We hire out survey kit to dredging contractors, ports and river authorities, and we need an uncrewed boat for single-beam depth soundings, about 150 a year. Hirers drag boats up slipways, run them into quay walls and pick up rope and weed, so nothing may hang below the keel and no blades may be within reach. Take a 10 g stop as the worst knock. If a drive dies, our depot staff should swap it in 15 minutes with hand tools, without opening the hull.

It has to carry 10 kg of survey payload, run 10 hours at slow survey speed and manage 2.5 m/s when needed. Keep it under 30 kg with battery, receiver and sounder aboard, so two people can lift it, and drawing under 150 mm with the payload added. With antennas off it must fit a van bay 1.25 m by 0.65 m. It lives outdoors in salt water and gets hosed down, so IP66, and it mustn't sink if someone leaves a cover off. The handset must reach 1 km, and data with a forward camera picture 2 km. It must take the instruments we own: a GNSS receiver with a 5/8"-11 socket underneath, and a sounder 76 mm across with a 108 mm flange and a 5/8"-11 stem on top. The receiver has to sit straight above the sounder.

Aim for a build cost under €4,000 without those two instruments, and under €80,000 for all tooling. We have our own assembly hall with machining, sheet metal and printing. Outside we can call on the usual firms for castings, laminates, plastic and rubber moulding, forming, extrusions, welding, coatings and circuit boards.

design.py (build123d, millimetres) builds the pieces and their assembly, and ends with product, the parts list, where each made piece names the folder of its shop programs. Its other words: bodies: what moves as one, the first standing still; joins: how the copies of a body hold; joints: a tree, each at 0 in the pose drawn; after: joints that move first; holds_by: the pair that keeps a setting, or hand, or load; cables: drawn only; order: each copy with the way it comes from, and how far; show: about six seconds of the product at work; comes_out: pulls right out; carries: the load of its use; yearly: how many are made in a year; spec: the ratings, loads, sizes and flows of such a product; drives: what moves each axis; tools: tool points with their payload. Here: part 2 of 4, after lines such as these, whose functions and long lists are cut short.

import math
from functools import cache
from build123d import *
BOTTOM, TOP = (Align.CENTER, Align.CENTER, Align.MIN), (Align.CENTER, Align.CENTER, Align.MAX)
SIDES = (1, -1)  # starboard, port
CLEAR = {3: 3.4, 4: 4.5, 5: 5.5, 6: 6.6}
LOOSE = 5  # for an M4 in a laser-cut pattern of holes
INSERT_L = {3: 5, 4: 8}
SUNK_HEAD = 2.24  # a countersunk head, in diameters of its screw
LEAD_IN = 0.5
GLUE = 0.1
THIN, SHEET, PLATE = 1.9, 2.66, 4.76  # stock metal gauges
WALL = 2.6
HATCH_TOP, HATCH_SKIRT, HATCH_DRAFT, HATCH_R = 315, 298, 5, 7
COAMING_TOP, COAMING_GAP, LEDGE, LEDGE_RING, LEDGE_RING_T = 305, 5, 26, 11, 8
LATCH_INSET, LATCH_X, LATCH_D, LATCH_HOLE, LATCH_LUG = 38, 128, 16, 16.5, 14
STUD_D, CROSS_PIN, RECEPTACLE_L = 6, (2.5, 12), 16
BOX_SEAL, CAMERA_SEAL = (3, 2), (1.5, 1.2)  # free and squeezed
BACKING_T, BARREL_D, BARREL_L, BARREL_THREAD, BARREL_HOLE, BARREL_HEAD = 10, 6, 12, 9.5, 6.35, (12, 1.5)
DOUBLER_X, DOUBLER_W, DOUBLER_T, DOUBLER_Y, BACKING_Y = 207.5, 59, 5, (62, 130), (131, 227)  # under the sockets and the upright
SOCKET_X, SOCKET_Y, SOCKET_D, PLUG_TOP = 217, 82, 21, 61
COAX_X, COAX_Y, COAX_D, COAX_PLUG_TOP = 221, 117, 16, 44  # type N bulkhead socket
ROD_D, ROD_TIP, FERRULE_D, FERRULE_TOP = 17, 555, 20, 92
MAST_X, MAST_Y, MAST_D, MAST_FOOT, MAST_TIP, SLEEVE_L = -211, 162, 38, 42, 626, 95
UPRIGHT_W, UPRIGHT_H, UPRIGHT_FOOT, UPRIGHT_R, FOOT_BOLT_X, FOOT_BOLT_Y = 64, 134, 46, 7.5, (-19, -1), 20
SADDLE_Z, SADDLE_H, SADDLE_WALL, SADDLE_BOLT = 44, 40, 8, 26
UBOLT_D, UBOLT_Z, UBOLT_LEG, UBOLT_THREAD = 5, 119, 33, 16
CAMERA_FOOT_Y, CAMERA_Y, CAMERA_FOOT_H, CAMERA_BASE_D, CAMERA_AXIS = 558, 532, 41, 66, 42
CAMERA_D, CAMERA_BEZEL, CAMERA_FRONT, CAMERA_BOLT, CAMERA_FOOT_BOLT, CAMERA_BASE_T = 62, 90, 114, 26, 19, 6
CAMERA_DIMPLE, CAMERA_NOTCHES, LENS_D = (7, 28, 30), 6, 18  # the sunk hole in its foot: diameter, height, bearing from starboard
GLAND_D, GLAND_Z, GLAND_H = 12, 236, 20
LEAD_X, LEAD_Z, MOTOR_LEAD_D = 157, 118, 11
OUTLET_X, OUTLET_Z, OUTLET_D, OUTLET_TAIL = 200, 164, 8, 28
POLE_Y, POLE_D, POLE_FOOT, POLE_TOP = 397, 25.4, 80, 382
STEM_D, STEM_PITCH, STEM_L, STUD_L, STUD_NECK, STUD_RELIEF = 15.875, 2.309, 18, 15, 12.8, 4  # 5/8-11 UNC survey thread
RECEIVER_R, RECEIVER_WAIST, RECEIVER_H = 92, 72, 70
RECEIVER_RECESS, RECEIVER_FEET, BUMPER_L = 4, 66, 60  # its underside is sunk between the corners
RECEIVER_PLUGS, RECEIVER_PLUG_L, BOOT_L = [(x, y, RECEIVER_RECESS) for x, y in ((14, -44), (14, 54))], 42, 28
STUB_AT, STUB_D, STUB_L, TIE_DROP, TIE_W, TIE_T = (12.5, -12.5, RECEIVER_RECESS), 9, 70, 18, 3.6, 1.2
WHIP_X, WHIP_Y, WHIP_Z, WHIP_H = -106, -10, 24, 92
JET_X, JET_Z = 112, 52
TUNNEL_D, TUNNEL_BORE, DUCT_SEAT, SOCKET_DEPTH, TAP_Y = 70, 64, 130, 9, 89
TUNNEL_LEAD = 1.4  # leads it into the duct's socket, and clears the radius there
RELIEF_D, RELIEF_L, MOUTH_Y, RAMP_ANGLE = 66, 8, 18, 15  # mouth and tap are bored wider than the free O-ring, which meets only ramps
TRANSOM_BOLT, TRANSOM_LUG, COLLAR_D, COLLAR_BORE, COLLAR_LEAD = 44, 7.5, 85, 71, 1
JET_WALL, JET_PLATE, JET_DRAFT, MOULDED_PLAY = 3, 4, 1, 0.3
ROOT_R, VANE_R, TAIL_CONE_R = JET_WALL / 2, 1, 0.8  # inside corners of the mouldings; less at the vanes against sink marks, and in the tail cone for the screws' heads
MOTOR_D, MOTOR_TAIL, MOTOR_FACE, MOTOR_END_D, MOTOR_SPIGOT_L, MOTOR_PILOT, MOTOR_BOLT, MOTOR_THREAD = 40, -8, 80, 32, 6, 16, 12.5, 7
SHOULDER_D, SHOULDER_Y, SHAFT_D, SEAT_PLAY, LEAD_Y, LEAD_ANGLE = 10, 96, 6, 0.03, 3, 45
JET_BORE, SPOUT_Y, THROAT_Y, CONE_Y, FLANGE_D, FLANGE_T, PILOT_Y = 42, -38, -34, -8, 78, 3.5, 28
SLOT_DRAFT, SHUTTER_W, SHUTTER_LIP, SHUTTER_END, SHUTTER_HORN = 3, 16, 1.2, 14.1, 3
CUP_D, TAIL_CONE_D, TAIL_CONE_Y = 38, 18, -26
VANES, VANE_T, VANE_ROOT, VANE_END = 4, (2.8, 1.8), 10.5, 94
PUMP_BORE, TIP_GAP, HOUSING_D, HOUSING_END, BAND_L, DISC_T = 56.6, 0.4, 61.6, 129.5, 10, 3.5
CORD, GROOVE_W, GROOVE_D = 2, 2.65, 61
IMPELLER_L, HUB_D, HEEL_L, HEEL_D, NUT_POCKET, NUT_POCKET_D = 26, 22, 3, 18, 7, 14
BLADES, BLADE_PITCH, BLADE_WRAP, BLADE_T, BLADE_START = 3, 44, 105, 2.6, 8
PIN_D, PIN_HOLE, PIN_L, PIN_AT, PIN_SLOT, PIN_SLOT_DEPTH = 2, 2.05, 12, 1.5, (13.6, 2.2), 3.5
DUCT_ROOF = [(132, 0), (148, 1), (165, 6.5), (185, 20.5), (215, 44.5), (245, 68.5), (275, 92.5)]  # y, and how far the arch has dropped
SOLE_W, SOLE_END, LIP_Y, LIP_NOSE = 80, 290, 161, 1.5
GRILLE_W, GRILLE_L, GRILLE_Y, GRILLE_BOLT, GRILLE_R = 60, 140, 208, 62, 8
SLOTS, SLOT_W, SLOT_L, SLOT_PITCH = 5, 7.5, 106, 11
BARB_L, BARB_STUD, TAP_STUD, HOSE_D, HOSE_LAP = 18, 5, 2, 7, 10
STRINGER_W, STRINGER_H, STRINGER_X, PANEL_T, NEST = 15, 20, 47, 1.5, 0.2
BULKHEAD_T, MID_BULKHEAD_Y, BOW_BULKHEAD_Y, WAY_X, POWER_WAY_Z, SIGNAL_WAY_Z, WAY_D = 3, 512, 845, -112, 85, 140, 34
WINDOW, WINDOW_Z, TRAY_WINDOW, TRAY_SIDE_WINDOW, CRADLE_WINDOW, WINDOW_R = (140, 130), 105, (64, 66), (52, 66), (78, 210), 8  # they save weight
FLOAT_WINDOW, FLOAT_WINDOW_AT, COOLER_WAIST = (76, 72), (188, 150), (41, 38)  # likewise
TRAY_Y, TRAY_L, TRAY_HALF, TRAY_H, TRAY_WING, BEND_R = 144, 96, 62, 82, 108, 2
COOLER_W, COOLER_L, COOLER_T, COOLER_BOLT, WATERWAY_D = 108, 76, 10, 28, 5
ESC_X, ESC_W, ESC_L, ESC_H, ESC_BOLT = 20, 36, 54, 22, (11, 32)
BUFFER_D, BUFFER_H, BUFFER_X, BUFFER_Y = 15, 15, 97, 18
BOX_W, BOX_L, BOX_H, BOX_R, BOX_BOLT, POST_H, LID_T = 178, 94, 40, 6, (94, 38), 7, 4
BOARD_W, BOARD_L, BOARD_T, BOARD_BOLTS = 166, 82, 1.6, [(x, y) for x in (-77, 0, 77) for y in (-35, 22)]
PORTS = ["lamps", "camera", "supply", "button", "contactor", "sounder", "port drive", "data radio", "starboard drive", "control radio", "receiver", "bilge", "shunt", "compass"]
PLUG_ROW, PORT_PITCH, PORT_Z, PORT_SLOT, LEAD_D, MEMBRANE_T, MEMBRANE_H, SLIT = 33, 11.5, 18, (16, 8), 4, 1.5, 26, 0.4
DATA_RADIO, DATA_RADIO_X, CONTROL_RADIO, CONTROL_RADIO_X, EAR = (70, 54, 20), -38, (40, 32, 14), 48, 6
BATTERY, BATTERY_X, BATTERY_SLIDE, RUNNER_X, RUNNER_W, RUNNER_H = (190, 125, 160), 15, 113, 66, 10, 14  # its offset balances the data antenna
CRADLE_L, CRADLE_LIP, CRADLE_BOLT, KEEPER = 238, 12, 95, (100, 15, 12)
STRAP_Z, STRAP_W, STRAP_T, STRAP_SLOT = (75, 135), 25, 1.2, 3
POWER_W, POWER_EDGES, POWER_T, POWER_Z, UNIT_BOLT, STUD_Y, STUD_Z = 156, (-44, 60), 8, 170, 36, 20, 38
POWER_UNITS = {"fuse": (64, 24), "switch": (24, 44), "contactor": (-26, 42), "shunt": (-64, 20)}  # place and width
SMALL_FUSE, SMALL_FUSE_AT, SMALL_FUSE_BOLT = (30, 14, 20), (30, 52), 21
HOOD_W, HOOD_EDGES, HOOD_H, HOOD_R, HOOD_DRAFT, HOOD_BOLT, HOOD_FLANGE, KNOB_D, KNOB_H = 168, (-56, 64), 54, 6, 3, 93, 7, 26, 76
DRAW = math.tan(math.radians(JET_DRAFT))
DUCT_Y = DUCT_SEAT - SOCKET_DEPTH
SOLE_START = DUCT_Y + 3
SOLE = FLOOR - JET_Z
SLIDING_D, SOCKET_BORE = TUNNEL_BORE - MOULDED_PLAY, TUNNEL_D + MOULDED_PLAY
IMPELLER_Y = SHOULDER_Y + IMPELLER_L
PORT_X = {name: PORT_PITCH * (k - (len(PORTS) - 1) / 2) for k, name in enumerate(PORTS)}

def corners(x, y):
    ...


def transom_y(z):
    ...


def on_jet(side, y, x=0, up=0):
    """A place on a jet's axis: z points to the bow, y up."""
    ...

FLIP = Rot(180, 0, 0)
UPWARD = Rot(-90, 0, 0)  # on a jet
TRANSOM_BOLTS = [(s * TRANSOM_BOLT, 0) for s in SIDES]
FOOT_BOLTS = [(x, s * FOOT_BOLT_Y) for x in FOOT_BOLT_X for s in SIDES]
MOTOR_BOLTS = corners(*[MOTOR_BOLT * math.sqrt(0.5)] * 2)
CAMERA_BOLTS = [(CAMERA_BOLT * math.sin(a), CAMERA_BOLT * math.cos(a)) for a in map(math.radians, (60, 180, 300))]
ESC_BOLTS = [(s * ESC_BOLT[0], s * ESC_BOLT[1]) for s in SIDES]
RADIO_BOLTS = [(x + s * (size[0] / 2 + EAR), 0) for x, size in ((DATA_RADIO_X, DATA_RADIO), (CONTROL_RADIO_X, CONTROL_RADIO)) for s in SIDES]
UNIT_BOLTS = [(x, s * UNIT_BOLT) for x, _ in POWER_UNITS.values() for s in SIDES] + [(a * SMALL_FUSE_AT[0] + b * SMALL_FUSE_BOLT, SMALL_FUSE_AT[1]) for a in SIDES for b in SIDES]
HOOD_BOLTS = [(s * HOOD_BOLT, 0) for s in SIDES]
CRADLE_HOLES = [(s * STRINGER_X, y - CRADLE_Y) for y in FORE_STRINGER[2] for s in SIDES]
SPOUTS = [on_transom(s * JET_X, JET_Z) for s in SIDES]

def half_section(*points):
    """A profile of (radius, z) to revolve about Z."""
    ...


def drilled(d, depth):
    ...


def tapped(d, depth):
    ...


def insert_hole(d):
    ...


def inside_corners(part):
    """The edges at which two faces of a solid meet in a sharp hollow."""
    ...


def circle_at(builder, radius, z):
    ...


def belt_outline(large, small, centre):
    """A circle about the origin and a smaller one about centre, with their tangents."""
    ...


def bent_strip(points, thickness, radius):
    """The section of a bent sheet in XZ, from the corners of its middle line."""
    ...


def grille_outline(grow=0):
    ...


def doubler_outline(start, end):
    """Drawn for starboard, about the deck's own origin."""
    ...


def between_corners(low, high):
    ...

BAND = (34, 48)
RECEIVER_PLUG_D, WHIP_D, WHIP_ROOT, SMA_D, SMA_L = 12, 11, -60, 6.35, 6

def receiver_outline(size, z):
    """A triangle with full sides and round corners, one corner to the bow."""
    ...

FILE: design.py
def make_receiver():
    with BuildPart() as receiver:
        loft([receiver_outline(*row) for row in ((0.82, 0), (0.87, RECEIVER_RECESS + 1), (0.95, BAND[0]))], ruled=True)
        extrude(receiver_outline(0.985, BAND[0]), BAND[1] - BAND[0], dir=(0, 0, 1))
        for low, high in ((BAND[0], BAND[0] + 4), (BAND[0] + 5, BAND[1])):  # the seam of its two shells lies between
            extrude(receiver_outline(1, low), high - low, dir=(0, 0, 1))
        loft([receiver_outline(*row) for row in ((1, BAND[1]), (0.92, BAND[1] + 7), (0.72, BAND[1] + 14), (0.42, RECEIVER_H - 2), (0.16, RECEIVER_H))])
        with BuildSketch():
            Circle(RECEIVER_FEET)
            Circle(POLE_D / 2, mode=Mode.SUBTRACT)
        extrude(amount=RECEIVER_RECESS, mode=Mode.SUBTRACT)
        with Locations(FLIP):
            drilled(STEM_D, STUD_L + 2)
        with Locations(*[Pos(p) * FLIP for p in RECEIVER_PLUGS]):
            drilled(9, 8)
        with Locations(Pos(STUB_AT) * FLIP):
            drilled(SMA_D, SMA_L + 1)
        with Locations(Pos(WHIP_ROOT, WHIP_Y, WHIP_Z) * Rot(0, -90, 0)):
            Cylinder(WHIP_D / 2 + 2, 22, align=BOTTOM)
            Cylinder(WHIP_D / 2, 32, align=BOTTOM)
    return receiver.part


def make_receiver_bumper():
    with BuildPart() as bumper:
        extrude(receiver_outline(1.02, BAND[0]), BAND[1] - BAND[0], dir=(0, 0, 1))
        extrude(receiver_outline(1.001, BAND[0]), BAND[1] - BAND[0], dir=(0, 0, 1), mode=Mode.SUBTRACT)
        with Locations((0, RECEIVER_R, BAND[1])):
            Box(BUMPER_L, BUMPER_L, BUMPER_L, mode=Mode.INTERSECT)
    return bumper.part


def make_receiver_whip():
    reach = WHIP_ROOT - 22 - WHIP_X
    with BuildPart() as whip:
        revolve(half_section((0, -8), (7, -8), (7, 22), (5, 26), (3.5, WHIP_H - 2), (2, WHIP_H), (0, WHIP_H)), Axis.Z)
        with Locations(Pos(reach, 0, 0) * Rot(0, 90, 0)):
            Cylinder(6.8, reach, align=TOP)
            drilled(WHIP_D, 11)
    return whip.part


def make_instrument_plug():
    with BuildPart() as plug:
        r = RECEIVER_PLUG_D / 2
        revolve(half_section((0, -7), (4.5, -7), (4.5, 0), (r + 1, 0), (r + 1, 10), (r, 11), (r, 21), (r - 1, 21), (r - 1, 23), (r, 23), (r, 32),
                             (r - 1, 34), (r - 1, RECEIVER_PLUG_L), (0, RECEIVER_PLUG_L)), Axis.Z)
    return plug.part


def make_plug_boot():
    return revolved((0, 0), (RECEIVER_PLUG_D / 2 - 1, 0), (RECEIVER_PLUG_D / 2 - 1, 6), (3, BOOT_L), (0, BOOT_L))


def make_stub_antenna():
    r = STUB_D / 2
    return revolved((0, -SMA_L), (SMA_D / 2, -SMA_L), (SMA_D / 2, 0), (r, 0), (r, STUB_L / 2), (r - 1.5, STUB_L - 2), (r - 3, STUB_L), (0, STUB_L))


def make_pole_tie():
    with BuildPart() as tie:
        for grow, mode in ((TIE_T, Mode.ADD), (0, Mode.SUBTRACT)):
            with BuildSketch():
                add(belt_outline(POLE_D / 2 + grow, STUB_D / 2 + grow, Vector(STUB_AT[:2])))
            extrude(amount=TIE_W / 2, both=True, mode=mode)
        with Locations((-POLE_D / 2 - TIE_T / 2, 0)):
            Box(4, 6, 6, align=(Align.MAX, Align.CENTER, Align.CENTER))
    return tie.part


# ================================================================ water jet
# In the pieces of a jet, z is the boat's y, and y is up from the shaft.
# Duct and tunnel are bonded in, and no shaft or lead passes the hull. Motor, pump housing, impeller and nozzle are one plug-in thruster, which two screws free astern.
# At 8000 rpm it gives 10.6 l/s at 0.29 bar and 80 N, for 0.6 N m.
TRANSOM_FACE = on_jet(1, 0).inverse() * SPOUTS[0]  # its z points astern
NOZZLE_R, CUP_SEAT = SLIDING_D / 2 + JET_WALL, MOTOR_END_D + 0.1
LEAD_SIDES = [Rot(0, 0, s * LEAD_ANGLE) for s in SIDES]  # the motor's lead takes the outboard slot
LEAD_HOLE, LEAD_SEAT = MOTOR_LEAD_D + 0.2, Pos(0, NOZZLE_R, LEAD_Y) * UPWARD


def vanes(inner, start, end):
    """Straight vanes from the radius inner outward, thinner toward the bow."""
    with BuildPart() as vane:
        with BuildSketch(Plane.YZ.offset(inner)):
            Polygon((-VANE_T[0] / 2, start), (VANE_T[0] / 2, start), (VANE_T[1] / 2, end), (-VANE_T[1] / 2, end), align=None)
        extrude(amount=TUNNEL_D / 2 - inner)
    with BuildPart() as star:
        with PolarLocations(0, VANES):
            add(vane.part)
    return star.part


def nozzle_rooms(root=VANE_R):
    """The water's way, as the two cores fill it: from ahead between the vanes, and from astern round the tail cone. root: the radius between vanes and wall."""
    throat, floor, rim = (JET_BORE / 2, THROAT_Y), MOTOR_TAIL - JET_WALL, MOTOR_TAIL + MOTOR_SPIGOT_L - 0.2
    bore, seat, cone, front = SLIDING_D / 2, CUP_SEAT / 2, TAIL_CONE_D / 2, PILOT_Y + 1
    wall = [throat, (bore - 0.4, CONE_Y), (bore, transom_y(JET_Z) - 2), (bore, front)]
    hub = [(0, TAIL_CONE_Y + JET_WALL), (1, TAIL_CONE_Y + JET_WALL), (cone - 2, MOTOR_TAIL), (seat, MOTOR_TAIL), (seat + 0.1, rim), (CUP_D / 2 - 0.2, rim), (CUP_D / 2, floor)]
    with BuildPart() as ahead:
        revolve(half_section((0, THROAT_Y), *wall, (0, front)), Axis.Z)
        add(vanes(CUP_D / 2 - 2, THROAT_Y - 1, front + 1), mode=Mode.SUBTRACT)
        if root:
            fillet(ahead.edges(Select.NEW).filter_by(lambda e: e.bounding_box().size.Z > 1 and math.hypot(*tuple(e @ 0.5)[:2]) > JET_BORE / 2), root)
        revolve(half_section((0, THROAT_Y), *hub, throat), Axis.Z, mode=Mode.SUBTRACT)
        revolve(half_section((0, rim), (MOTOR_D / 2 + 0.2, rim), (MOTOR_D / 2 + 0.7, front), (0, front)), Axis.Z)
    with BuildPart() as astern:
        revolve(half_section((0, SPOUT_Y), (JET_BORE / 2 + 0.1, SPOUT_Y), throat, (CUP_D / 2, floor), (cone, floor), (2.5, TAIL_CONE_Y), (0, TAIL_CONE_Y)), Axis.Z)
    return ahead.part, astern.part


def lead_slot(play=0):
    """The lead's way through wall and flange: round astern, and open to the front."""
    r, reach = LEAD_HOLE / 2 - play, PILOT_Y - LEAD_Y
    mouth = r + reach * math.tan(math.radians(SLOT_DRAFT))
    with BuildPart() as slot:
        with BuildSketch(LEAD_SEAT):
            Circle(r)
            Polygon((r, 0), (-r, 0), (-mouth, -reach), (mouth, -reach), align=None)
        extrude(amount=2 * JET_WALL, both=True)
    return slot.part


def make_nozzle():
    """It carries the motor by its tail, and slides on along the axis with the potted lead and its plug in place."""
    face, bore = transom_y(JET_Z), SLIDING_D / 2
    with BuildPart() as pilots:  # the vanes' ends centre it in the tunnel
        revolve(half_section((0, face - 2), (bore, face - 2), (bore, face + 2), (bore - 0.1, PILOT_Y - 1), (bore - 1, PILOT_Y), (0, PILOT_Y)), Axis.Z)
        split(bisect_by=Plane(TRANSOM_FACE), keep=Keep.BOTTOM)
        add(nozzle_rooms(0)[0], mode=Mode.SUBTRACT)
    with BuildPart() as nozzle:
        with BuildSketch(Plane.XY.offset(face + 3)):
            add(oval_flange(FLANGE_D))
        extrude(amount=-FLANGE_T - 6, taper=JET_DRAFT)
        split(bisect_by=Plane(TRANSOM_FACE * Pos(0, 0, FLANGE_T)), keep=Keep.BOTTOM)
        revolve(half_section((0, SPOUT_Y), (JET_BORE / 2 + JET_WALL - 0.2, SPOUT_Y), (JET_BORE / 2 + JET_WALL, THROAT_Y - 0.6), (NOZZLE_R - 0.3, CONE_Y - 0.6), (NOZZLE_R + 0.1, face + 3), (0, face + 3)), Axis.Z)
        split(bisect_by=Plane(TRANSOM_FACE))
        fillet(inside_corners(nozzle.part), ROOT_R)
        add(nozzle_rooms(), mode=Mode.SUBTRACT)
        fillet(circle_at(nozzle, CUP_SEAT / 2, MOTOR_TAIL), LEAD_IN)
        fillet(circle_at(nozzle, TAIL_CONE_D / 2, MOTOR_TAIL - JET_WALL), TAIL_CONE_R)
        add(pilots.part)
        with Locations(*[(x, y, MOTOR_TAIL) for x, y in MOTOR_BOLTS]):
            drilled(CLEAR[3], JET_WALL + 1)
        with Locations(*[(x, y - 0.4, face + 1) for x, y in TRANSOM_BOLTS]):
            drilled(LOOSE, FLANGE_T + 3)
        add([side * lead_slot() for side in LEAD_SIDES], mode=Mode.SUBTRACT)
    return nozzle.part


def make_slot_shutter():
    """Slid into a slot from the front after the lead, and bedded in sealant: its lips take the nozzle's bore and flange between them, and the transom shuts it in."""
    bore, rim, step = SLIDING_D / 2 - MOULDED_PLAY, FLANGE_D / 2 + MOULDED_PLAY, SHUTTER_END - FLANGE_T
    with BuildPart() as tongue:
        revolve(half_section((bore, LEAD_Y + SHUTTER_HORN), (NOZZLE_R, LEAD_Y + SHUTTER_HORN), (NOZZLE_R, step), (rim + LEAD_IN, step), (rim + LEAD_IN, SHUTTER_END), (bore, SHUTTER_END)), Axis.Z)
        add(lead_slot(MOULDED_PLAY / 2), mode=Mode.INTERSECT)
    with BuildPart() as shutter:
        revolve(half_section((bore - SHUTTER_LIP, LEAD_Y), (bore, LEAD_Y), (bore, SHUTTER_END), (bore - SHUTTER_LIP, SHUTTER_END)), Axis.Z)
        Box(SHUTTER_W, FLANGE_D, SHUTTER_END, align=(Align.CENTER, Align.MIN, Align.MIN), mode=Mode.INTERSECT)
        add(tongue.part)
        with Locations((0, rim, step)):
            Box(SHUTTER_W, SHUTTER_LIP, FLANGE_T, align=(Align.CENTER, Align.MIN, Align.MIN))
        with Locations(LEAD_SEAT):
            drilled(LEAD_HOLE, 2 * JET_WALL)
    return shutter.part


def make_blanking_plug():
    r = (LEAD_HOLE - GLUE) / 2
    return revolved((0, -JET_WALL - 0.5), (r - LEAD_IN, -JET_WALL - 0.5), (r, -JET_WALL), (r, 0), (7, 0), (6.5, 1.2), (0, 1.2))


def oval_flange(d):
    tangent = Vector(1, 0).rotate(Axis.Z, math.degrees(math.acos((d / 2 - TRANSOM_LUG) / TRANSOM_BOLT)))
    side = [tangent * (d / 2), tangent * TRANSOM_LUG + (TRANSOM_BOLT, 0)]
    half = [(p.X, -p.Y) for p in side] + [(p.X, p.Y) for p in side[::-1]]
    with BuildSketch() as sketch:
        Circle(d / 2)
        with Locations(*TRANSOM_BOLTS):
            Circle(TRANSOM_LUG)
        Polygon(*half, *[(-x, -y) for x, y in half], align=None)
    return sketch.sketch


def make_transom_collar():
    """Bonded inside the transom, round the tunnel."""
    with BuildPart() as collar:
        extrude(oval_flange(COLLAR_D), BACKING_T)
        with Locations((0, 0, BACKING_T)):
            CounterSinkHole(COLLAR_BORE / 2, COLLAR_BORE / 2 + COLLAR_LEAD, counter_sink_angle=90)
        with Locations(*TRANSOM_BOLTS):
            Hole(BARREL_HOLE / 2)
    return collar.part


TAP, TAP_HOLE = Pos(0, TUNNEL_D / 2, TAP_Y) * UPWARD, 6.1  # cooling water comes through the 1.5 slit round the pump housing, which strains it
RAMP_FOOT = TUNNEL_BORE / 2 - LEAD_IN  # the ramps run out in the air
RAMP_L = (RELIEF_D / 2 - RAMP_FOOT) / math.tan(math.radians(RAMP_ANGLE))
TUNNEL_MOUTH = [(RELIEF_D / 2, transom_y(JET_Z + TUNNEL_D / 2)), (RELIEF_D / 2, MOUTH_Y), (RAMP_FOOT, MOUTH_Y + RAMP_L)]
TAP_RELIEF = [(RAMP_FOOT, TAP_Y - RELIEF_L / 2 - RAMP_L), (RELIEF_D / 2, TAP_Y - RELIEF_L / 2), (RELIEF_D / 2, TAP_Y + RELIEF_L / 2), (RAMP_FOOT, TAP_Y + RELIEF_L / 2 + RAMP_L)]


def make_jet_tunnel():
    with BuildPart() as tunnel:
        Cylinder(TUNNEL_D / 2, DUCT_SEAT - GLUE, align=BOTTOM)
        Hole(TUNNEL_BORE / 2)
        revolve(half_section(*TUNNEL_MOUTH, (RAMP_FOOT, TUNNEL_MOUTH[0][1])), Axis.Z, mode=Mode.SUBTRACT)
        revolve(half_section(*TAP_RELIEF), Axis.Z, mode=Mode.SUBTRACT)
        chamfer(circle_at(tunnel, TUNNEL_D / 2, DUCT_SEAT - GLUE), TUNNEL_LEAD)
        split(bisect_by=Plane(TRANSOM_FACE * Pos(0, 0, -GLUE)), keep=Keep.BOTTOM)
        with Locations(TAP):
            drilled(TAP_HOLE, JET_WALL + 1)
    return tunnel.part


BAND_Y, GROOVE_Y, TURNING_STOCK = HOUSING_END - BAND_L, HOUSING_END - BAND_L / 2, 0.3
HOUSING_BAND = [(SLIDING_D / 2 - 1, HOUSING_END), (SLIDING_D / 2, HOUSING_END - 1), (SLIDING_D / 2, BAND_Y - 2)]
HOUSING_BORE = [(PUMP_BORE / 2 + LEAD_IN, HOUSING_END), (PUMP_BORE / 2, HOUSING_END - LEAD_IN), (PUMP_BORE / 2, VANE_END + 1.5), (PUMP_BORE / 2 - 1, VANE_END + 0.5)]


def housing_room():
    """What the core fills from ahead."""
    bore, disc, front = PUMP_BORE / 2 - TURNING_STOCK, MOTOR_END_D / 2, HOUSING_END + TURNING_STOCK
    with BuildPart() as room:
        revolve(half_section((0, MOTOR_FACE), (MOTOR_PILOT / 2 - 0.4, MOTOR_FACE), (MOTOR_PILOT / 2 - TURNING_STOCK, MOTOR_FACE + DISC_T), (disc - 0.2, MOTOR_FACE + DISC_T), (disc, MOTOR_FACE),
                             (bore - 0.5, MOTOR_FACE), (bore, front), (0, front)), Axis.Z)
        add(vanes(VANE_ROOT - 0.2, MOTOR_FACE - 1, VANE_END), mode=Mode.SUBTRACT)
        with Locations((0, 0, MOTOR_FACE + DISC_T)):
            Cone(VANE_ROOT, VANE_ROOT + IMPELLER_L * DRAW, IMPELLER_L, align=BOTTOM)
        with Locations(*[(x, y, MOTOR_FACE) for x, y in MOTOR_BOLTS]):
            Cylinder(CLEAR[3] / 2, DISC_T + 1, align=BOTTOM)
    return room.part


def housing_moulding():
    band, front = SLIDING_D / 2 + TURNING_STOCK, HOUSING_END + TURNING_STOCK
    with BuildPart() as housing:
        revolve(half_section((0, MOTOR_FACE), (HOUSING_D / 2 - 0.4, MOTOR_FACE), (HOUSING_D / 2, BAND_Y - 2), (band - 0.1, BAND_Y), (band, front), (0, front)), Axis.Z)
        add(housing_room(), mode=Mode.SUBTRACT)
    return housing.part


def make_pump_housing():
    """The impeller's wear ring, on the motor's face; bore, pilot and band are turned in one setting."""
    low, high, outside = GROOVE_Y - GROOVE_W / 2, GROOVE_Y + GROOVE_W / 2, TUNNEL_D / 2
    with BuildPart() as housing:
        add(housing_moulding())
        split(bisect_by=Plane.XY.offset(HOUSING_END), keep=Keep.BOTTOM)
        revolve(half_section(*HOUSING_BAND, (outside, BAND_Y - 2), (outside, HOUSING_END)), Axis.Z, mode=Mode.SUBTRACT)
        revolve(half_section(*HOUSING_BORE, (0, VANE_END + 0.5), (0, HOUSING_END)), Axis.Z, mode=Mode.SUBTRACT)
        revolve(half_section((GROOVE_D / 2, low), (outside, low), (outside, high), (GROOVE_D / 2, high)), Axis.Z, mode=Mode.SUBTRACT)
        with Locations((0, 0, MOTOR_FACE + DISC_T)):
            drilled(MOTOR_PILOT, DISC_T + 1)
    return housing.part


IMPELLER_D, PIN_SEAT = PUMP_BORE - 2 * TIP_GAP, IMPELLER_L - PIN_SLOT_DEPTH


def helical(hand, r0, r1, wrap, low, high):
    """A solid that follows a blade's helix; low and high give its faces from the blade's middle and the share of the wrap."""
    rows = []
    for k in range(9):
        angle = wrap[0] + (wrap[1] - wrap[0]) * k / 8
        z = BLADE_START + BLADE_PITCH * angle / 360
        rows.append(Wire.make_polygon([Vector(r, 0, h).rotate(Axis.Z, hand * angle) for r, h in ((r0, low(z, k / 8)), (r1, low(z, k / 8)), (r1, high(z, k / 8)), (r0, high(z, k / 8)))]))
    return Solid.make_loft(rows)


def impeller_casting(hand, tip_d):
    half = lambda t: BLADE_T / 2 * (0.6 + 1.6 * t * (1 - t))  # thinner at both edges
    blade = helical(hand, HUB_D / 2 - 2, tip_d / 2, (0, BLADE_WRAP), lambda z, t: z - half(t), lambda z, t: z + half(t))
    with BuildPart() as casting:
        revolve(half_section((0, NUT_POCKET), (NUT_POCKET_D / 2, NUT_POCKET), (NUT_POCKET_D / 2, 0), (HUB_D / 2 - 1.5, 0), (HUB_D / 2, 1.5), (HUB_D / 2, IMPELLER_L - HEEL_L),
                             (HEEL_D / 2, IMPELLER_L), (0, IMPELLER_L)), Axis.Z)
        with PolarLocations(0, BLADES):
            add(blade)
    return casting.part


def impeller(hand):
    """z = 0 is its nose. The nut clamps its heel against the shaft's shoulder; the pin is shut in by the slot, and only drives."""
    with BuildPart() as wheel:
        add(impeller_casting(hand, IMPELLER_D))
        Hole(SHAFT_D / 2)
        with BuildSketch(Plane.XY.offset(PIN_SEAT)):
            SlotOverall(*PIN_SLOT, rotation=90)
        extrude(amount=PIN_SLOT_DEPTH, mode=Mode.SUBTRACT)
    return wheel.part


def make_right_impeller():
    return impeller(1)


def make_left_impeller():
    return impeller(-1)


GRILLE_BOLTS = [(0, s * GRILLE_BOLT) for s in SIDES]
WELL_BACK = DUCT_SEAT + JET_PLATE


def duct_run(grow=0):
    """The water's way from the keel to the pump: an arch on drafted sides, open below."""
    r, legs = PUMP_BORE / 2 + grow, 5 - SOLE
    with BuildPart() as run:
        for y, drop in DUCT_ROOF:
            with BuildSketch(Plane.XY.offset(y)):
                with BuildLine(Plane.XY.move(Pos(0, grow * min(drop, 20) / 72 - drop))):
                    ThreePointArc((r, 0), (0, r), (-r, 0))
                    Polyline((-r, 0), (-r - legs * DRAW, -legs), (r + legs * DRAW, -legs), (r, 0))
                make_face()
        loft()
        if not grow:
            split(bisect_by=Plane(Pos(0, 0, WELL_BACK + PUMP_BORE / 2 * DRAW) * Rot(JET_DRAFT, 0, 0)))
    return run.part


def pump_way():
    """The duct's mouth, and the tunnel's socket with its draft and lead-in."""
    r, seat = PUMP_BORE / 2, SOCKET_BORE / 2
    with BuildPart() as room:
        revolve(half_section((0, WELL_BACK + 2), (r - 0.1, WELL_BACK + 2), (r, DUCT_SEAT), (seat, DUCT_SEAT), (seat + 0.1, DUCT_Y + 0.8), (seat + 0.9, DUCT_Y), (0, DUCT_Y)), Axis.Z)
        fillet(circle_at(room, seat, DUCT_SEAT), ROOT_R)
    return room.part


def duct_wall(z, width, corner):
    """A plate across the duct that stands on the sole, and thins toward both sides."""
    with BuildPart() as plate:
        with BuildSketch(Plane.YZ):
            with Locations((width / 2 + 1, z)):
                Rectangle(width / 2 + 3 - SOLE, JET_PLATE, align=(Align.MAX, Align.MIN))
        extrude(amount=width / 2, both=True, taper=JET_DRAFT)
        fillet(plate.edges().filter_by(Axis.Z, tolerance=2).filter_by(lambda e: e.center().Y > 0 and abs(e.center().X) > 1), corner)
    return plate.part


def make_intake_duct():
    rim = SOCKET_BORE / 2 + JET_WALL
    with BuildPart() as duct:
        with BuildSketch(Plane.XY.offset(SOLE_START)):
            Polygon((-SOLE_W / 2, SOLE - 1), (SOLE_W / 2, SOLE - 1), (SOLE_W / 2, SOLE + JET_WALL), (0, SOLE + JET_WALL + SOLE_W / 2 * DRAW), (-SOLE_W / 2, SOLE + JET_WALL), align=None)
        extrude(amount=SOLE_END)
        with Locations(Pos(0, 0, SOLE_END - 200) * UPWARD):
            Cylinder(200, 200, mode=Mode.INTERSECT)
        add([duct_run(JET_WALL), duct_wall(DUCT_SEAT, SOLE_W, 7)])
        revolve(half_section((0, DUCT_Y), (rim - SOCKET_DEPTH * DRAW, DUCT_Y), (rim + 2 * DRAW, DUCT_SEAT + 2), (0, DUCT_SEAT + 2)), Axis.Z)
        with Locations(Pos(0, SOLE, GRILLE_Y + GRILLE_BOLT) * UPWARD):
            add(revolved((0, 0), (4, 0), (4, INSERT_L[3] + 3.5), (0, INSERT_L[3] + 4.5)))
        split(bisect_by=Plane((0, SOLE, 0), z_dir=(0, 1, 0)))
        fillet(inside_corners(duct.part), ROOT_R)
        add([duct_run(), pump_way()], mode=Mode.SUBTRACT)
        with Locations(Pos(0, SOLE, GRILLE_Y + GRILLE_BOLT) * Rot(90, 0, 0)):
            insert_hole(3)
    return duct.part


LIP_BACK = WELL_BACK + PUMP_BORE / 2 * DRAW + GLUE
LIP = [(SOLE, LIP_BACK + SOLE * DRAW), (SOLE, LIP_Y), (SOLE + LIP_NOSE, LIP_Y), (-PUMP_BORE / 2, LIP_BACK + 2), (-PUMP_BORE / 2, LIP_BACK - PUMP_BORE / 2 * DRAW)]
LIP_HALF, LIP_SCREW = PUMP_BORE / 2 - GLUE, Pos(0, SOLE, GRILLE_Y - GRILLE_BOLT) * Rot(90, 0, 0)


def make_intake_lip():
    """The ramp under the pump's mouth, wedged between the duct's drafted sides."""
    with BuildPart() as lip:
        with BuildSketch(Plane.YZ):
            Polygon(*LIP, align=None)
        extrude(amount=PUMP_BORE, both=True)
        for s in SIDES:
            split(bisect_by=Plane((s * LIP_HALF, 0, 0), z_dir=(-s, -DRAW, 0)))
        with Locations(LIP_SCREW):
            insert_hole(3)
    return lip.part


def make_grille():
    """z = 0 lies against the duct."""
    with BuildPart() as grille:
        with BuildSketch():
            add(grille_outline())
            with GridLocations(SLOT_PITCH, 0, SLOTS, 1):
                SlotOverall(SLOT_L, SLOT_W, rotation=90, mode=Mode.SUBTRACT)
        extrude(amount=SHEET)
        with Locations(*[(x, y, SHEET) for x, y in GRILLE_BOLTS]):
            CounterSinkHole(CLEAR[3] / 2, SUNK_HEAD * 3 / 2, counter_sink_angle=90)
    return grille.part


ROTOR_D, ROTOR_AT, SHAFT_THREAD = 21, (8, 62), (IMPELLER_Y - NUT_POCKET - 3, IMPELLER_Y + 1)
MOTOR_GLAND = Rot(0, 0, LEAD_ANGLE) * Pos(0, MOTOR_D / 2 + 3, LEAD_Y) * UPWARD


def make_motor_stator():
    """A sealed pod that the jet's water cools; its bearings and face seal are its own."""
    r, end, pilot, way, gap, step = MOTOR_D / 2, MOTOR_END_D / 2, MOTOR_PILOT / 2 - 0.02, SHOULDER_D / 2 + 0.02, ROTOR_D / 2 + 0.5, MOTOR_TAIL + MOTOR_SPIGOT_L
    with BuildPart() as motor:
        revolve(half_section((0, MOTOR_TAIL), (end - LEAD_IN, MOTOR_TAIL), (end, MOTOR_TAIL + LEAD_IN), (end, step), (r, step), (r, MOTOR_FACE - 10), (end, MOTOR_FACE), (pilot, MOTOR_FACE),
                             (pilot, MOTOR_FACE + 3 - LEAD_IN), (pilot - LEAD_IN, MOTOR_FACE + 3), (way, MOTOR_FACE + 3), (way, ROTOR_AT[1] + 0.2), (gap, ROTOR_AT[1] + 0.2),
                             (gap, ROTOR_AT[0] - 0.2), (way, ROTOR_AT[0] - 0.2), (way, step), (0, step)), Axis.Z)
        with Locations(MOTOR_GLAND):
            Cylinder(MOTOR_LEAD_D / 2 - 0.6, 5, align=TOP)
        with Locations(*[place for x, y in MOTOR_BOLTS for place in (Pos(x, y, MOTOR_FACE), Pos(x, y, MOTOR_TAIL) * FLIP)]):
            drilled(3, MOTOR_THREAD)
    return motor.part


def make_motor_rotor():
    r, seat, (start, end) = SHOULDER_D / 2, (SHAFT_D - SEAT_PLAY) / 2, SHAFT_THREAD
    with BuildPart() as rotor:
        revolve(half_section((0, 0), (r, 0), (r, ROTOR_AT[0]), (ROTOR_D / 2, ROTOR_AT[0]), (ROTOR_D / 2, ROTOR_AT[1]), (r, ROTOR_AT[1]), (r, SHOULDER_Y), (seat, SHOULDER_Y),
                             (seat, start - 1), (2.5, start), (2.5, end - LEAD_IN), (2.5 - LEAD_IN, end), (0, end)), Axis.Z)
        with Locations(Pos(0, seat, SHOULDER_Y + PIN_AT) * UPWARD):
            drilled(PIN_HOLE, SHAFT_D + 1)
    return rotor.part


BARB_TIP = [(2, 11), (2.4, 11), (1.9, 6), (2.4, 6), (1.9, 0)]  # radius, and distance from the tip
BARB_BORE = 2.5


def make_barb(stud):
    with BuildPart() as barb:
        with BuildSketch():
            RegularPolygon(4, 6, major_radius=False)
        extrude(amount=4)
        revolve(half_section((0, -stud), (3, -stud), (3, 1), (2, 1), *[(r, BARB_L - z) for r, z in BARB_TIP], (0, BARB_L)), Axis.Z)
        Hole(BARB_BORE / 2)
    return barb.part


def make_cooling_outlet():
    bore, r = BARB_BORE / 2, OUTLET_D / 2
    return revolved((bore, -OUTLET_TAIL), (bore, 2), (6, 2), (7, 0), (r, 0), (r, -TAIL), (2, -TAIL), *[(r, z - OUTLET_TAIL) for r, z in BARB_TIP])


def make_hose_clip():
    with BuildPart() as clip:
        Cylinder(HOSE_D / 2 + 0.5, 5)
        with Locations((HOSE_D / 2 + 1, 0)):
            Box(2, 3, 5)  # its pinched ear
        Hole(HOSE_D / 2)
    return clip.part


# ================================================================ trays and electrics
TRAY_SECTION = [(-TRAY_WING, TRAY_H - THIN / 2), (-TRAY_HALF, TRAY_H - THIN / 2), (-TRAY_HALF, THIN / 2), (TRAY_HALF, THIN / 2), (TRAY_HALF, TRAY_H - THIN / 2), (TRAY_WING, TRAY_H - THIN / 2)]
CRADLE_HALF = RUNNER_X + LEAD_IN + THIN / 2
CRADLE_SECTION = [(-CRADLE_HALF, CRADLE_LIP), (-CRADLE_HALF, THIN / 2), (CRADLE_HALF, THIN / 2), (CRADLE_HALF, CRADLE_LIP)]
UPRIGHT_SECTION = [(MAST_D / 2 - UPRIGHT_FOOT, PLATE / 2), ((MAST_D + PLATE) / 2, PLATE / 2), ((MAST_D + PLATE) / 2, UPRIGHT_H)]
UBOLT_R = (MAST_D + UBOLT_D) / 2
UPRIGHT_BOLTS = [(s * y, z) for y, z in ((SADDLE_BOLT, SADDLE_Z + SADDLE_H / 2), (UBOLT_R, UBOLT_Z)) for s in SIDES]


def make_equipment_tray():
    with BuildPart() as tray:
        extrude(bent_strip(TRAY_SECTION, THIN, BEND_R), TRAY_L / 2, both=True)
        with Locations(*corners(STRINGER_X, COOLER_BOLT)):
            Hole(CLEAR[6] / 2)
        with Locations(*corners(BUFFER_X, BUFFER_Y)):
            Hole(CLEAR[5] / 2)
        with BuildSketch():
            RectangleRounded(*TRAY_WINDOW, WINDOW_R)
        extrude(amount=THIN, mode=Mode.SUBTRACT)
        with BuildSketch(Plane.YZ):
            with Locations((0, TRAY_H / 2)):
                RectangleRounded(*TRAY_SIDE_WINDOW, WINDOW_R, rotation=90)
        extrude(amount=TRAY_WING, both=True, mode=Mode.SUBTRACT)
    return tray.part


def make_battery_tray():
    """The pack is set down on its forward half, under the hatch, and slides aft between its lips."""
    with BuildPart() as tray:
        extrude(bent_strip(CRADLE_SECTION, THIN, BEND_R), CRADLE_L / 2, both=True)
        with Locations(*CRADLE_HOLES):
            Hole(CLEAR[6] / 2)
        with BuildSketch():
            RectangleRounded(*CRADLE_WINDOW, WINDOW_R)
        extrude(amount=THIN, mode=Mode.SUBTRACT)
    return tray.part


ESC_THREAD, BARB_THREAD = 6.5, 8

def make_cooling_plate():
    with BuildPart() as plate:
        with BuildSketch():
            RectangleRounded(COOLER_W, COOLER_L, 4)
            with Locations(*[(s * (COOLER_WAIST[0] + COOLER_W / 2), 0) for s in SIDES]):
                RectangleRounded(COOLER_W, COOLER_WAIST[1], 9, mode=Mode.SUBTRACT)
            with Locations(*corners(STRINGER_X, COOLER_BOLT)):
                Circle(CLEAR[6] / 2, mode=Mode.SUBTRACT)
        extrude(amount=COOLER_T)
        with Locations(*[(s * ESC_X + x, y, COOLER_T) for s in SIDES for x, y in ESC_BOLTS]):
            tapped(3, ESC_THREAD)
        with Locations(*[Pos(s * ESC_X, e * COOLER_L / 2, COOLER_T / 2) * Rot(-90 * e, 0, 0) for s in SIDES for e in SIDES]):
            drilled(6, BARB_THREAD)
            drilled(WATERWAY_D, COOLER_L / 2 + 1)
    return plate.part


EAR_T = 3


def make_motor_controller():
    with BuildPart() as unit:
        with BuildSketch():
            RectangleRounded(ESC_W, COOLER_L - 2, 3)
            with Locations(*ESC_BOLTS):
                Circle(CLEAR[3] / 2, mode=Mode.SUBTRACT)
        extrude(amount=EAR_T)
        Box(ESC_W, ESC_L, ESC_H, align=BOTTOM)
        fillet(unit.faces().sort_by(Axis.Z)[-1].edges(), 2)
    return unit.part


def box_outline(z=0):
    with BuildSketch(Plane.XY.offset(z)) as sketch:
        RectangleRounded(BOX_W, BOX_L, BOX_R)
        with Locations(*corners(BOX_BOLT[0] - 3, BOX_BOLT[1])):
            SlotOverall(17, 11)
    return sketch.sketch


def box_room(z=0):
    with BuildSketch(Plane.XY.offset(z)) as sketch:
        RectangleRounded(BOX_W - 2 * WALL, BOX_L - 2 * WALL, BOX_R - WALL)
    return sketch.sketch


def make_control_box():
    with BuildPart() as box:
        extrude(box_outline(), BOX_H)
        with BuildSketch():
            with Locations(*corners(BUFFER_X - 5, BUFFER_Y)):
                SlotOverall(BUFFER_D + 10, BUFFER_D)
            with Locations(*corners(BUFFER_X, BUFFER_Y)):
                Circle(CLEAR[5] / 2, mode=Mode.SUBTRACT)
        extrude(amount=LID_T)
        extrude(box_room(WALL), BOX_H, mode=Mode.SUBTRACT)
        with Locations(*[(x, y, WALL) for x, y in BOARD_BOLTS]):
            Cylinder(4, POST_H, align=BOTTOM)
        with Locations(*[(x, y, WALL + POST_H) for x, y in BOARD_BOLTS]):
            insert_hole(3)
        with Locations(*[(x, y, BOX_H) for x, y in corners(*BOX_BOLT)]):
            insert_hole(4)
        with BuildSketch(Plane.XZ.offset(-BOX_L / 2)):
            with Locations(*[(x, PORT_Z) for x in PORT_X.values()]):
                SlotOverall(*PORT_SLOT, rotation=90)  # a plug passes on edge
        extrude(amount=WALL + 0.5, mode=Mode.SUBTRACT)
    return box.part


def make_box_gasket():
    with BuildPart() as gasket:
        extrude(box_outline(), BOX_SEAL[0])
        extrude(box_room(), BOX_SEAL[0], mode=Mode.SUBTRACT)
        with Locations(*corners(*BOX_BOLT)):
            Hole(CLEAR[4] / 2)
    return gasket.part


def make_box_lid():
    with BuildPart() as lid:
        extrude(box_outline(), LID_T)
        with Locations(*RADIO_BOLTS):
            Cylinder(4.5, 5, align=TOP)
        with Locations(*[(x, y, LID_T) for x, y in RADIO_BOLTS]):
            insert_hole(3)
        with Locations(*corners(*BOX_BOLT)):
            Hole(CLEAR[4] / 2)
    return lid.part


def make_cable_membrane():
    """A plug is pushed through its slit, which shuts round the lead."""
    with BuildPart() as strip:
        with BuildSketch():
            RectangleRounded(BOX_W - 2 * BOX_R, MEMBRANE_H, 3)
            with GridLocations(PORT_PITCH, 0, len(PORTS), 1):
                Circle(LEAD_D / 2, mode=Mode.SUBTRACT)
                Rectangle(SLIT, PORT_SLOT[0], mode=Mode.SUBTRACT)
        extrude(amount=MEMBRANE_T)
    return strip.part


def make_navigation_board():
    with BuildPart() as board:
        with BuildSketch():
            Rectangle(BOARD_W, BOARD_L)
            with Locations(*BOARD_BOLTS):
                Circle(1.6, mode=Mode.SUBTRACT)
        extrude(amount=BOARD_T)
    return board.part


def radio(size):
    with BuildPart() as unit:
        with BuildSketch():
            RectangleRounded(size[0] + 2 * EAR + 9, 14, 4)
            with GridLocations(size[0] + 2 * EAR, 0, 2, 1):
                Circle(CLEAR[3] / 2, mode=Mode.SUBTRACT)
        extrude(amount=EAR_T)
        Box(*size, align=BOTTOM)
        with Locations(Pos(0, -size[1] / 2, size[2] / 2) * Rot(90, 0, 0)):
            Cylinder(4, 10, align=BOTTOM)  # SMA socket
    return unit.part


def make_buffer():
    with BuildPart() as buffer:
        Cylinder(BUFFER_D / 2, BUFFER_H, align=BOTTOM)
        Cylinder(2, 10, align=TOP)
        with Locations((0, 0, BUFFER_H)):
            drilled(4, 5)
    return buffer.part


BATTERY_PLUG_Z, BATTERY_PLUG_L, BATTERY_SOCKET, BATTERY_POLE = 150, 26, 12, 8
BATTERY_GRIP, BATTERY_GRIP_H, BATTERY_GRIP_D = 120, 40, 18


def make_battery():
    w, l, h = BATTERY
    with BuildPart() as pack:
        with Locations((0, 0, RUNNER_H)):
            Box(w, l, h, align=BOTTOM)
        fillet(pack.edges().filter_by(Axis.Z), 6)
        with BuildSketch(Plane.XZ):
            with GridLocations(2 * RUNNER_X - RUNNER_W, 0, 2, 1):
                RectangleRounded(RUNNER_W, 2 * RUNNER_H, BEND_R + 1, align=(Align.CENTER, Align.MIN))
        extrude(amount=l / 2 - 6, both=True)
        with BuildSketch(Plane.XZ):  # the carrying handle
            with Locations((0, RUNNER_H + h)):
                RectangleRounded(BATTERY_GRIP + 2 * BATTERY_GRIP_D, 2 * (BATTERY_GRIP_H + BATTERY_GRIP_D), 24)
                RectangleRounded(BATTERY_GRIP, 2 * BATTERY_GRIP_H, 12, mode=Mode.SUBTRACT)
        extrude(amount=BATTERY_GRIP_D / 2, both=True)
        with Locations((0, l / 2, BATTERY_PLUG_Z)):
            Box(30, 2 * BATTERY_SOCKET, 14, mode=Mode.SUBTRACT)  # the socket
    return pack.part


def make_battery_plug():
    with BuildPart() as plug:
        Box(30.04, BATTERY_SOCKET, 14, align=(Align.CENTER, Align.MAX, Align.CENTER))
        Box(36, BATTERY_PLUG_L, 18, align=(Align.CENTER, Align.MIN, Align.CENTER))
        with Locations(*[Pos(s * BATTERY_POLE, 0) * UPWARD for s in SIDES]):
            Hole(3)
    return plug.part


def make_battery_strap():
    """It runs round the pack and through the mid bulkhead, and closes in front."""
    w, l = BATTERY[0], BATTERY[1] + BULKHEAD_T
    with BuildPart() as strap:
        with BuildSketch():
            RectangleRounded(w + 2 * STRAP_T, l + 2 * STRAP_T, STRAP_T)
            Rectangle(w, l, mode=Mode.SUBTRACT)
        extrude(amount=STRAP_W / 2, both=True)
    return strap.part


def power_plate_outline():
    with BuildSketch() as sketch:
        with Locations((0, sum(POWER_EDGES) / 2)):
            RectangleRounded(POWER_W, POWER_EDGES[1] - POWER_EDGES[0], 6)
        SlotCenterToCenter(2 * HOOD_BOLT, 2 * HOOD_FLANGE)
        fillet([v for v in sketch.vertices() if abs(v.Y) < HOOD_FLANGE + 1 and abs(v.X) < POWER_W / 2 + 1], 5)
        RectangleRounded(POWER_W - 24, 2 * UNIT_BOLT - 18, WINDOW_R, mode=Mode.SUBTRACT)
    return sketch.sketch


def make_power_plate():
    """It stands on the bow bulkhead, high above the bilge."""
    with BuildPart() as plate:
        extrude(power_plate_outline(), POWER_T)
        with Locations(*[(x, y, POWER_T) for x, y in UNIT_BOLTS + HOOD_BOLTS]):
            insert_hole(4)
    return plate.part


def hood_form(grow):
    """The hood as it is formed, solid, before its lower wall is trimmed off."""
    low, high = HOOD_EDGES[0] - 2 * HOOD_R, HOOD_EDGES[1]
    with BuildPart() as form:
        with BuildSketch():
            with Locations((0, (low + high) / 2)):
                RectangleRounded(HOOD_W + 2 * grow, high - low + 2 * grow, HOOD_R + 3 + grow)
        extrude(amount=HOOD_H + grow, taper=HOOD_DRAFT)
        fillet(form.faces().sort_by(Axis.Z)[-1].edges(), HOOD_R - 1 + grow)
    return form.part


HOOD_HOLES = [(Pos(POWER_UNITS["switch"][0], 0, HOOD_H + PANEL_T), KNOB_D + 2), *[(Pos(x, y, PANEL_T), CLEAR[4]) for x, y in HOOD_BOLTS]]


def make_power_hood():
    """It covers every stud; the leads enter from below, and only the isolator's knob stands out."""
    outline = between_corners((-HOOD_BOLT - HOOD_FLANGE, HOOD_EDGES[0]), (HOOD_BOLT + HOOD_FLANGE, HOOD_EDGES[1] + HOOD_FLANGE))
    with BuildPart() as hood:
        extrude(outline, PANEL_T)
        add(hood_form(PANEL_T))
        add(hood_form(0), mode=Mode.SUBTRACT)
        extrude(outline, 2 * HOOD_H, mode=Mode.INTERSECT)
        for place, d in HOOD_HOLES:
            with Locations(place):
                drilled(d, PANEL_T + 1)
    return hood.part


def power_unit(name, middle):
    """A block with a foot and two M6 studs; middle is the diameter and height of its cap, knob or coil."""
    width = POWER_UNITS[name][1]
    with BuildPart() as unit:
        with BuildSketch():
            RectangleRounded(width, 2 * UNIT_BOLT + 12, 4)
            with GridLocations(0, 2 * UNIT_BOLT, 1, 2):
                Circle(CLEAR[4] / 2, mode=Mode.SUBTRACT)
        extrude(amount=LID_T)
        Box(width, 2 * STUD_Y + 18, STUD_Z - 8, align=BOTTOM)
        Cylinder(middle[0] / 2, middle[1], align=BOTTOM)
        with GridLocations(0, 2 * STUD_Y, 1, 2):
            Cylinder(3, STUD_Z + 5, align=BOTTOM)
    return unit.part


def make_small_fuse():
    with BuildPart() as holder:
        with BuildSketch():
            RectangleRounded(2 * SMALL_FUSE_BOLT + 10, SMALL_FUSE[1], 4)
            with GridLocations(2 * SMALL_FUSE_BOLT, 0, 2, 1):
                Circle(CLEAR[4] / 2, mode=Mode.SUBTRACT)
        extrude(amount=LID_T)
        Box(*SMALL_FUSE, align=BOTTOM)
    return holder.part


CLIP_BASE, CLIP_W, CLIP_STAND = 20, 8, transom_y(LEAD_Z) - LEAD_Y


def make_lead_clip():
    """The motor's lead snaps into it."""
    with BuildPart() as clip:
        Box(CLIP_BASE, CLIP_BASE, 2, align=BOTTOM)
        Box(CLIP_W, CLIP_W, CLIP_STAND - MOTOR_LEAD_D / 2 - 0.1, align=BOTTOM)
        with BuildSketch(Plane.XZ):
            with Locations((0, CLIP_STAND)):
                Circle(MOTOR_LEAD_D / 2 + 1.5)
                Circle(MOTOR_LEAD_D / 2, mode=Mode.SUBTRACT)
                Rectangle(0.8 * MOTOR_LEAD_D, MOTOR_LEAD_D, align=(Align.CENTER, Align.MIN), mode=Mode.SUBTRACT)
        extrude(amount=CLIP_W / 2, both=True)
    return clip.part


def make_grommet():
    bore, groove, lip = WAY_D / 2 - 2, WAY_D / 2, WAY_D / 2 + 2
    return revolved((bore, -2), (lip, -2), (lip, 0), (groove, 0), (groove, BULKHEAD_T), (lip, BULKHEAD_T), (lip, BULKHEAD_T + 2), (bore, BULKHEAD_T + 2))


def potted_block(size):
    with BuildPart() as block:
        Box(*size, align=BOTTOM)
        fillet(block.edges().filter_by(Axis.Z), 3)
    return block.part


# ================================================================ antennas, camera and fittings
def make_antenna_upright():
    with BuildPart() as upright:
        extrude(bent_strip(UPRIGHT_SECTION, PLATE, UPRIGHT_R), UPRIGHT_W / 2, both=True)
        with Locations(*[(x, y, PLATE) for x, y in FOOT_BOLTS]):
            drilled(LOOSE, PLATE)
        with Locations(*[Pos(MAST_D / 2 + PLATE, y, z) * Rot(0, 90, 0) for y, z in UPRIGHT_BOLTS]):
            drilled(CLEAR[5], PLATE)
    return upright.part


def make_backing_block():
    with BuildPart() as block:
        with BuildSketch():
            with Locations((-2 * DOUBLER_X - MAST_X, -MAST_Y)):
                add(doubler_outline(*BACKING_Y))
        extrude(amount=BACKING_T)
        with Locations(*FOOT_BOLTS):
            Hole(BARREL_HOLE / 2)
    return block.part


SADDLE_THREAD = 15


def saddle_outline():
    with BuildSketch() as sketch:
        with Locations((MAST_D / 2, 0)):
            Rectangle(MAST_D + SADDLE_WALL, UPRIGHT_W + 2, align=(Align.MAX, Align.CENTER))
        fillet(sketch.vertices().group_by(Axis.X)[0], 24)
        Circle(MAST_D / 2, mode=Mode.SUBTRACT)
        Rectangle(MAST_D, MAST_D, align=(Align.MIN, Align.CENTER), mode=Mode.SUBTRACT)
    return sketch.sketch


def make_antenna_saddle():
    with BuildPart() as saddle:
        extrude(saddle_outline(), SADDLE_H)
        with Locations(*[Pos(MAST_D / 2, s * SADDLE_BOLT, SADDLE_H / 2) * Rot(0, 90, 0) for s in SIDES]):
            tapped(5, SADDLE_THREAD)
    return saddle.part


def make_u_bolt():
    with BuildPart() as bolt:
        with BuildLine():
            Line((UBOLT_LEG, UBOLT_R), (0, UBOLT_R))
            ThreePointArc((0, UBOLT_R), (-UBOLT_R, 0), (0, -UBOLT_R))
            Line((0, -UBOLT_R), (UBOLT_LEG, -UBOLT_R))
        with BuildSketch(Plane.YZ.offset(UBOLT_LEG)):
            with Locations((UBOLT_R, 0)):
                Circle(UBOLT_D / 2)
        sweep()
    return bolt.part


def revolved(*points):
    with BuildPart() as part:
        revolve(half_section(*points), Axis.Z)
    return part.part


def make_data_antenna():
    r, tip = MAST_D / 2, MAST_TIP - MAST_FOOT
    return revolved((0, -6), (5, -6), (6, 0), (r, 0), (r, SLEEVE_L), (r - 0.6, SLEEVE_L + 1), (r - 0.6, tip - 12), (r + 1.5, tip - 12), (r + 1.5, tip - 1.5), (r, tip), (0, tip))


COAX_STUB = 18


def make_antenna_ferrule():
    r = FERRULE_D / 2
    with BuildPart() as ferrule:
        revolve(half_section((COAX_D / 2, 6), (r + 1, 6), (r + 1, 22), (r - 1, 24), (r - 1, 30), (r, 31), (r, FERRULE_TOP), (0, FERRULE_TOP), (0, COAX_STUB), (COAX_D / 2, COAX_STUB)), Axis.Z)
        with Locations((0, 0, 6)):
            with PolarLocations(r, 6):
                Box(2, r, 10, align=(Align.MIN, Align.CENTER, Align.MIN), mode=Mode.SUBTRACT)  # spanner flats
    return ferrule.part


def make_antenna_rod():
    r = ROD_D / 2
    return revolved((0, FERRULE_TOP), (r, FERRULE_TOP), (r, ROD_TIP - 16), (r + 1.2, ROD_TIP - 16), (r + 1.2, ROD_TIP - 1.5), (r, ROD_TIP), (0, ROD_TIP))


def make_coax_plug():
    r = FERRULE_D / 2
    return revolved((COAX_D / 2, 6), (r + 0.5, 6), (r + 0.5, 24), (7, 26), (7, 34), (4.5, 36), (4.5, COAX_PLUG_TOP), (0, COAX_PLUG_TOP), (0, COAX_STUB), (COAX_D / 2, COAX_STUB))


TAIL = 14  # thread behind the panel


def panel_fitting(d, flange, *head, bore=0):
    """A fitting through a panel at z = 0: thread d, a sealed flange, and the (radius, z) of its head."""
    return revolved((bore / 2, -TAIL), (d / 2, -TAIL), (d / 2, 0), (flange / 2, 0), (flange / 2, 3), *head, (bore / 2, head[-1][1]))


def make_lock_nut(d, flats, height=4):
    with BuildPart() as nut:
        with BuildSketch():
            RegularPolygon(flats / 2, 6, major_radius=False)
            Circle(d / 2, mode=Mode.SUBTRACT)
        extrude(amount=height)
    return nut.part


PLUG_THREAD, PLUG_SEAT = 22, 16


def make_plug_body():
    return revolved((PLUG_THREAD / 2, 5), (13, 5), (13, 7), (12, 7), (12, 22), (13, 22), (13, 23), (11.5, 24), (11, 44), (9, 44), (9, PLUG_TOP - 2), (0, PLUG_TOP - 2), (0, PLUG_SEAT), (PLUG_THREAD / 2, PLUG_SEAT))


def plug_nut(bore, low, high, radius):
    with BuildPart() as nut:
        revolve(half_section((bore / 2, low), (radius, low), (radius, high - 4), (max(radius - 3, bore / 2 + 1), high), (bore / 2, high)), Axis.Z)
        with Locations((0, 0, low)):
            with PolarLocations(radius + 0.8, 8):
                Cylinder(1.6, high - low, align=BOTTOM, mode=Mode.SUBTRACT)  # finger flutes
    return nut.part


CAP_D, CAP_H = 25, 11


def make_dust_cap():
    return revolved((PLUG_THREAD / 2, 0), (CAP_D / 2, 0), (CAP_D / 2, CAP_H - 2), (CAP_D / 2 - 2, CAP_H), (0, CAP_H), (0, CAP_H - 3), (PLUG_THREAD / 2, CAP_H - 3))


def make_camera_socket():
    with BuildPart() as socket:
        add(panel_fitting(GLAND_D, 18, (7, 3), (7, 8)))
        with Locations((0, 0, 8)):
            drilled(9, 8)
    return socket.part


CAMERA_HOLLOW = 36


def make_camera_foot():
    """Bedded on the deck in adhesive sealant."""
    shift = CAMERA_Y - CAMERA_FOOT_Y
    with BuildPart() as foot:
        for z, share, d in ((0, 0, CAMERA_BASE_D - 2), (0.5, 0.35, CAMERA_BASE_D + 2), (0.85, 0.9, CAMERA_BASE_D + 1), (1, 1, CAMERA_BASE_D)):
            with BuildSketch(Plane.XY.offset(z * CAMERA_FOOT_H)):
                with Locations((0, share * shift)):
                    Circle(d / 2)
        loft()
        for z, share, d in ((0, 0, 24), (0.28, 0.1, 26), (0.38, 0.2, 54), (0.7, 0.65, 54), (0.8, 0.9, CAMERA_HOLLOW), (1, 1, CAMERA_HOLLOW)):
            with BuildSketch(Plane.XY.offset(z * CAMERA_FOOT_H)):
                with Locations((0, share * shift)):
                    Circle(d / 2)
        loft(ruled=True, mode=Mode.SUBTRACT)  # hollow
        with Locations(Pos(0, 0.65 * shift, CAMERA_DIMPLE[1]) * Rot(0, 0, CAMERA_DIMPLE[2]) * Pos(CAMERA_BASE_D / 2 + 2, 0) * Rot(0, 90, 0)):
            drilled(CAMERA_DIMPLE[0], 5)
        with Locations(*[Pos(s * CAMERA_FOOT_BOLT, 0) * FLIP for s in SIDES]):
            insert_hole(4)
        with Locations(*[(x, shift + y, CAMERA_FOOT_H) for x, y in CAMERA_BOLTS]):
            insert_hole(3)
    return foot.part


def make_camera_gasket():
    with BuildPart() as gasket:
        with BuildSketch():
            Circle(CAMERA_BASE_D / 2)
            Circle(CAMERA_HOLLOW / 2, mode=Mode.SUBTRACT)
            with Locations(*CAMERA_BOLTS):
                Circle(CLEAR[3] / 2, mode=Mode.SUBTRACT)
        extrude(amount=CAMERA_SEAL[0])
    return gasket.part


SWIVEL_Z, SWIVEL_D = 24, 24
KNUCKLE_SCREWS = [(SWIVEL_D / 2, 0), (11, 19)]


def make_camera_base():
    r = CAMERA_BASE_D / 2
    with BuildPart() as base:
        revolve(half_section((0, 0), (r, 0), (r, CAMERA_BASE_T - 1), (r - 1, CAMERA_BASE_T), (22.5, CAMERA_BASE_T), (22, 16), (20, 18), (SWIVEL_D / 2 + 4, 18),
                             (SWIVEL_D / 2 + 3, SWIVEL_Z), (8, SWIVEL_Z), (8, 10), (0, 10)), Axis.Z)
        revolve(half_section((r - 0.6, 2), (r, 2), (r, 2.8), (r - 0.6, 2.8)), Axis.Z, mode=Mode.SUBTRACT)  # the seam of its sole
        with Locations((0, 0, CAMERA_BASE_T + 3)):
            with PolarLocations(19.5, CAMERA_NOTCHES, 30):
                Box(5, 11, 10, align=(Align.MIN, Align.CENTER, Align.MIN), mode=Mode.SUBTRACT)  # finger notches of the locking ring
        with Locations(*CAMERA_BOLTS):
            Hole(CLEAR[3] / 2)
    return base.part


def make_camera_body():
    r = CAMERA_D / 2
    with BuildPart() as body:
        revolve(half_section((0, 10), (7.95, 10), (7.95, SWIVEL_Z), (SWIVEL_D / 2, SWIVEL_Z), (SWIVEL_D / 2, CAMERA_AXIS + 10), (SWIVEL_D / 2 - 4, CAMERA_AXIS + 14), (0, CAMERA_AXIS + 14)), Axis.Z)
        with Locations(Pos(0, 0, CAMERA_AXIS) * Rot(-90, 0, 0)):
            add(revolved((0, 0), (11, 0), (11, 24), (15, 28), (24, 42), (r - 2, 50), (r, 56), (r, CAMERA_BEZEL), (0, CAMERA_BEZEL)))
        with Locations(*[Pos(x, y, CAMERA_AXIS) * Rot(0, 90, 0) for x, y in KNUCKLE_SCREWS]):
            drilled(5, 2)  # the sunk screws that lock its tilt and roll
    return body.part


def make_camera_bezel():
    r = CAMERA_D / 2 + 2
    return revolved((0, CAMERA_BEZEL), (r, CAMERA_BEZEL), (r, CAMERA_FRONT - 3), (r - 2, CAMERA_FRONT), (r - 6, CAMERA_FRONT), (r - 7, CAMERA_FRONT - 3),
                    (LENS_D / 2 + 2, CAMERA_FRONT - 3), (LENS_D / 2, CAMERA_FRONT - 5), (0, CAMERA_FRONT - 5))


LATCH_HEAD = 12


def make_latch_housing():
    r = LATCH_HEAD / 2 + 0.05
    return revolved((STUD_D / 2 + 0.05, -WALL - 0.2), (LATCH_D / 2, -WALL - 0.2), (LATCH_D / 2, 0), (11, 0), (11, 0.8), (9, 1.8), (r, 1.8), (r, -1.5), (STUD_D / 2 + 0.05, -1.5))


def make_latch_stud():
    """A quarter-turn stud with a coin slot; its cross pin bears under the receptacle."""
    pin_z = COAMING_TOP - HATCH_TOP - RECEPTACLE_L - CROSS_PIN[0] / 2
    with BuildPart() as stud:
        revolve(half_section((0, pin_z - 4), (STUD_D / 2 - 1, pin_z - 4), (STUD_D / 2, pin_z - 3), (STUD_D / 2, -1.5), (LATCH_HEAD / 2, -1.5), (LATCH_HEAD / 2, 1.8), (0, 1.8)), Axis.Z)
        with Locations((0, 0, 1.8)):
            Box(LATCH_HEAD, 2, 2, align=TOP, mode=Mode.SUBTRACT)
        with Locations(Pos(0, 0, pin_z) * Rot(0, 90, 0)):
            Cylinder(CROSS_PIN[0] / 2, CROSS_PIN[1])
    return stud.part
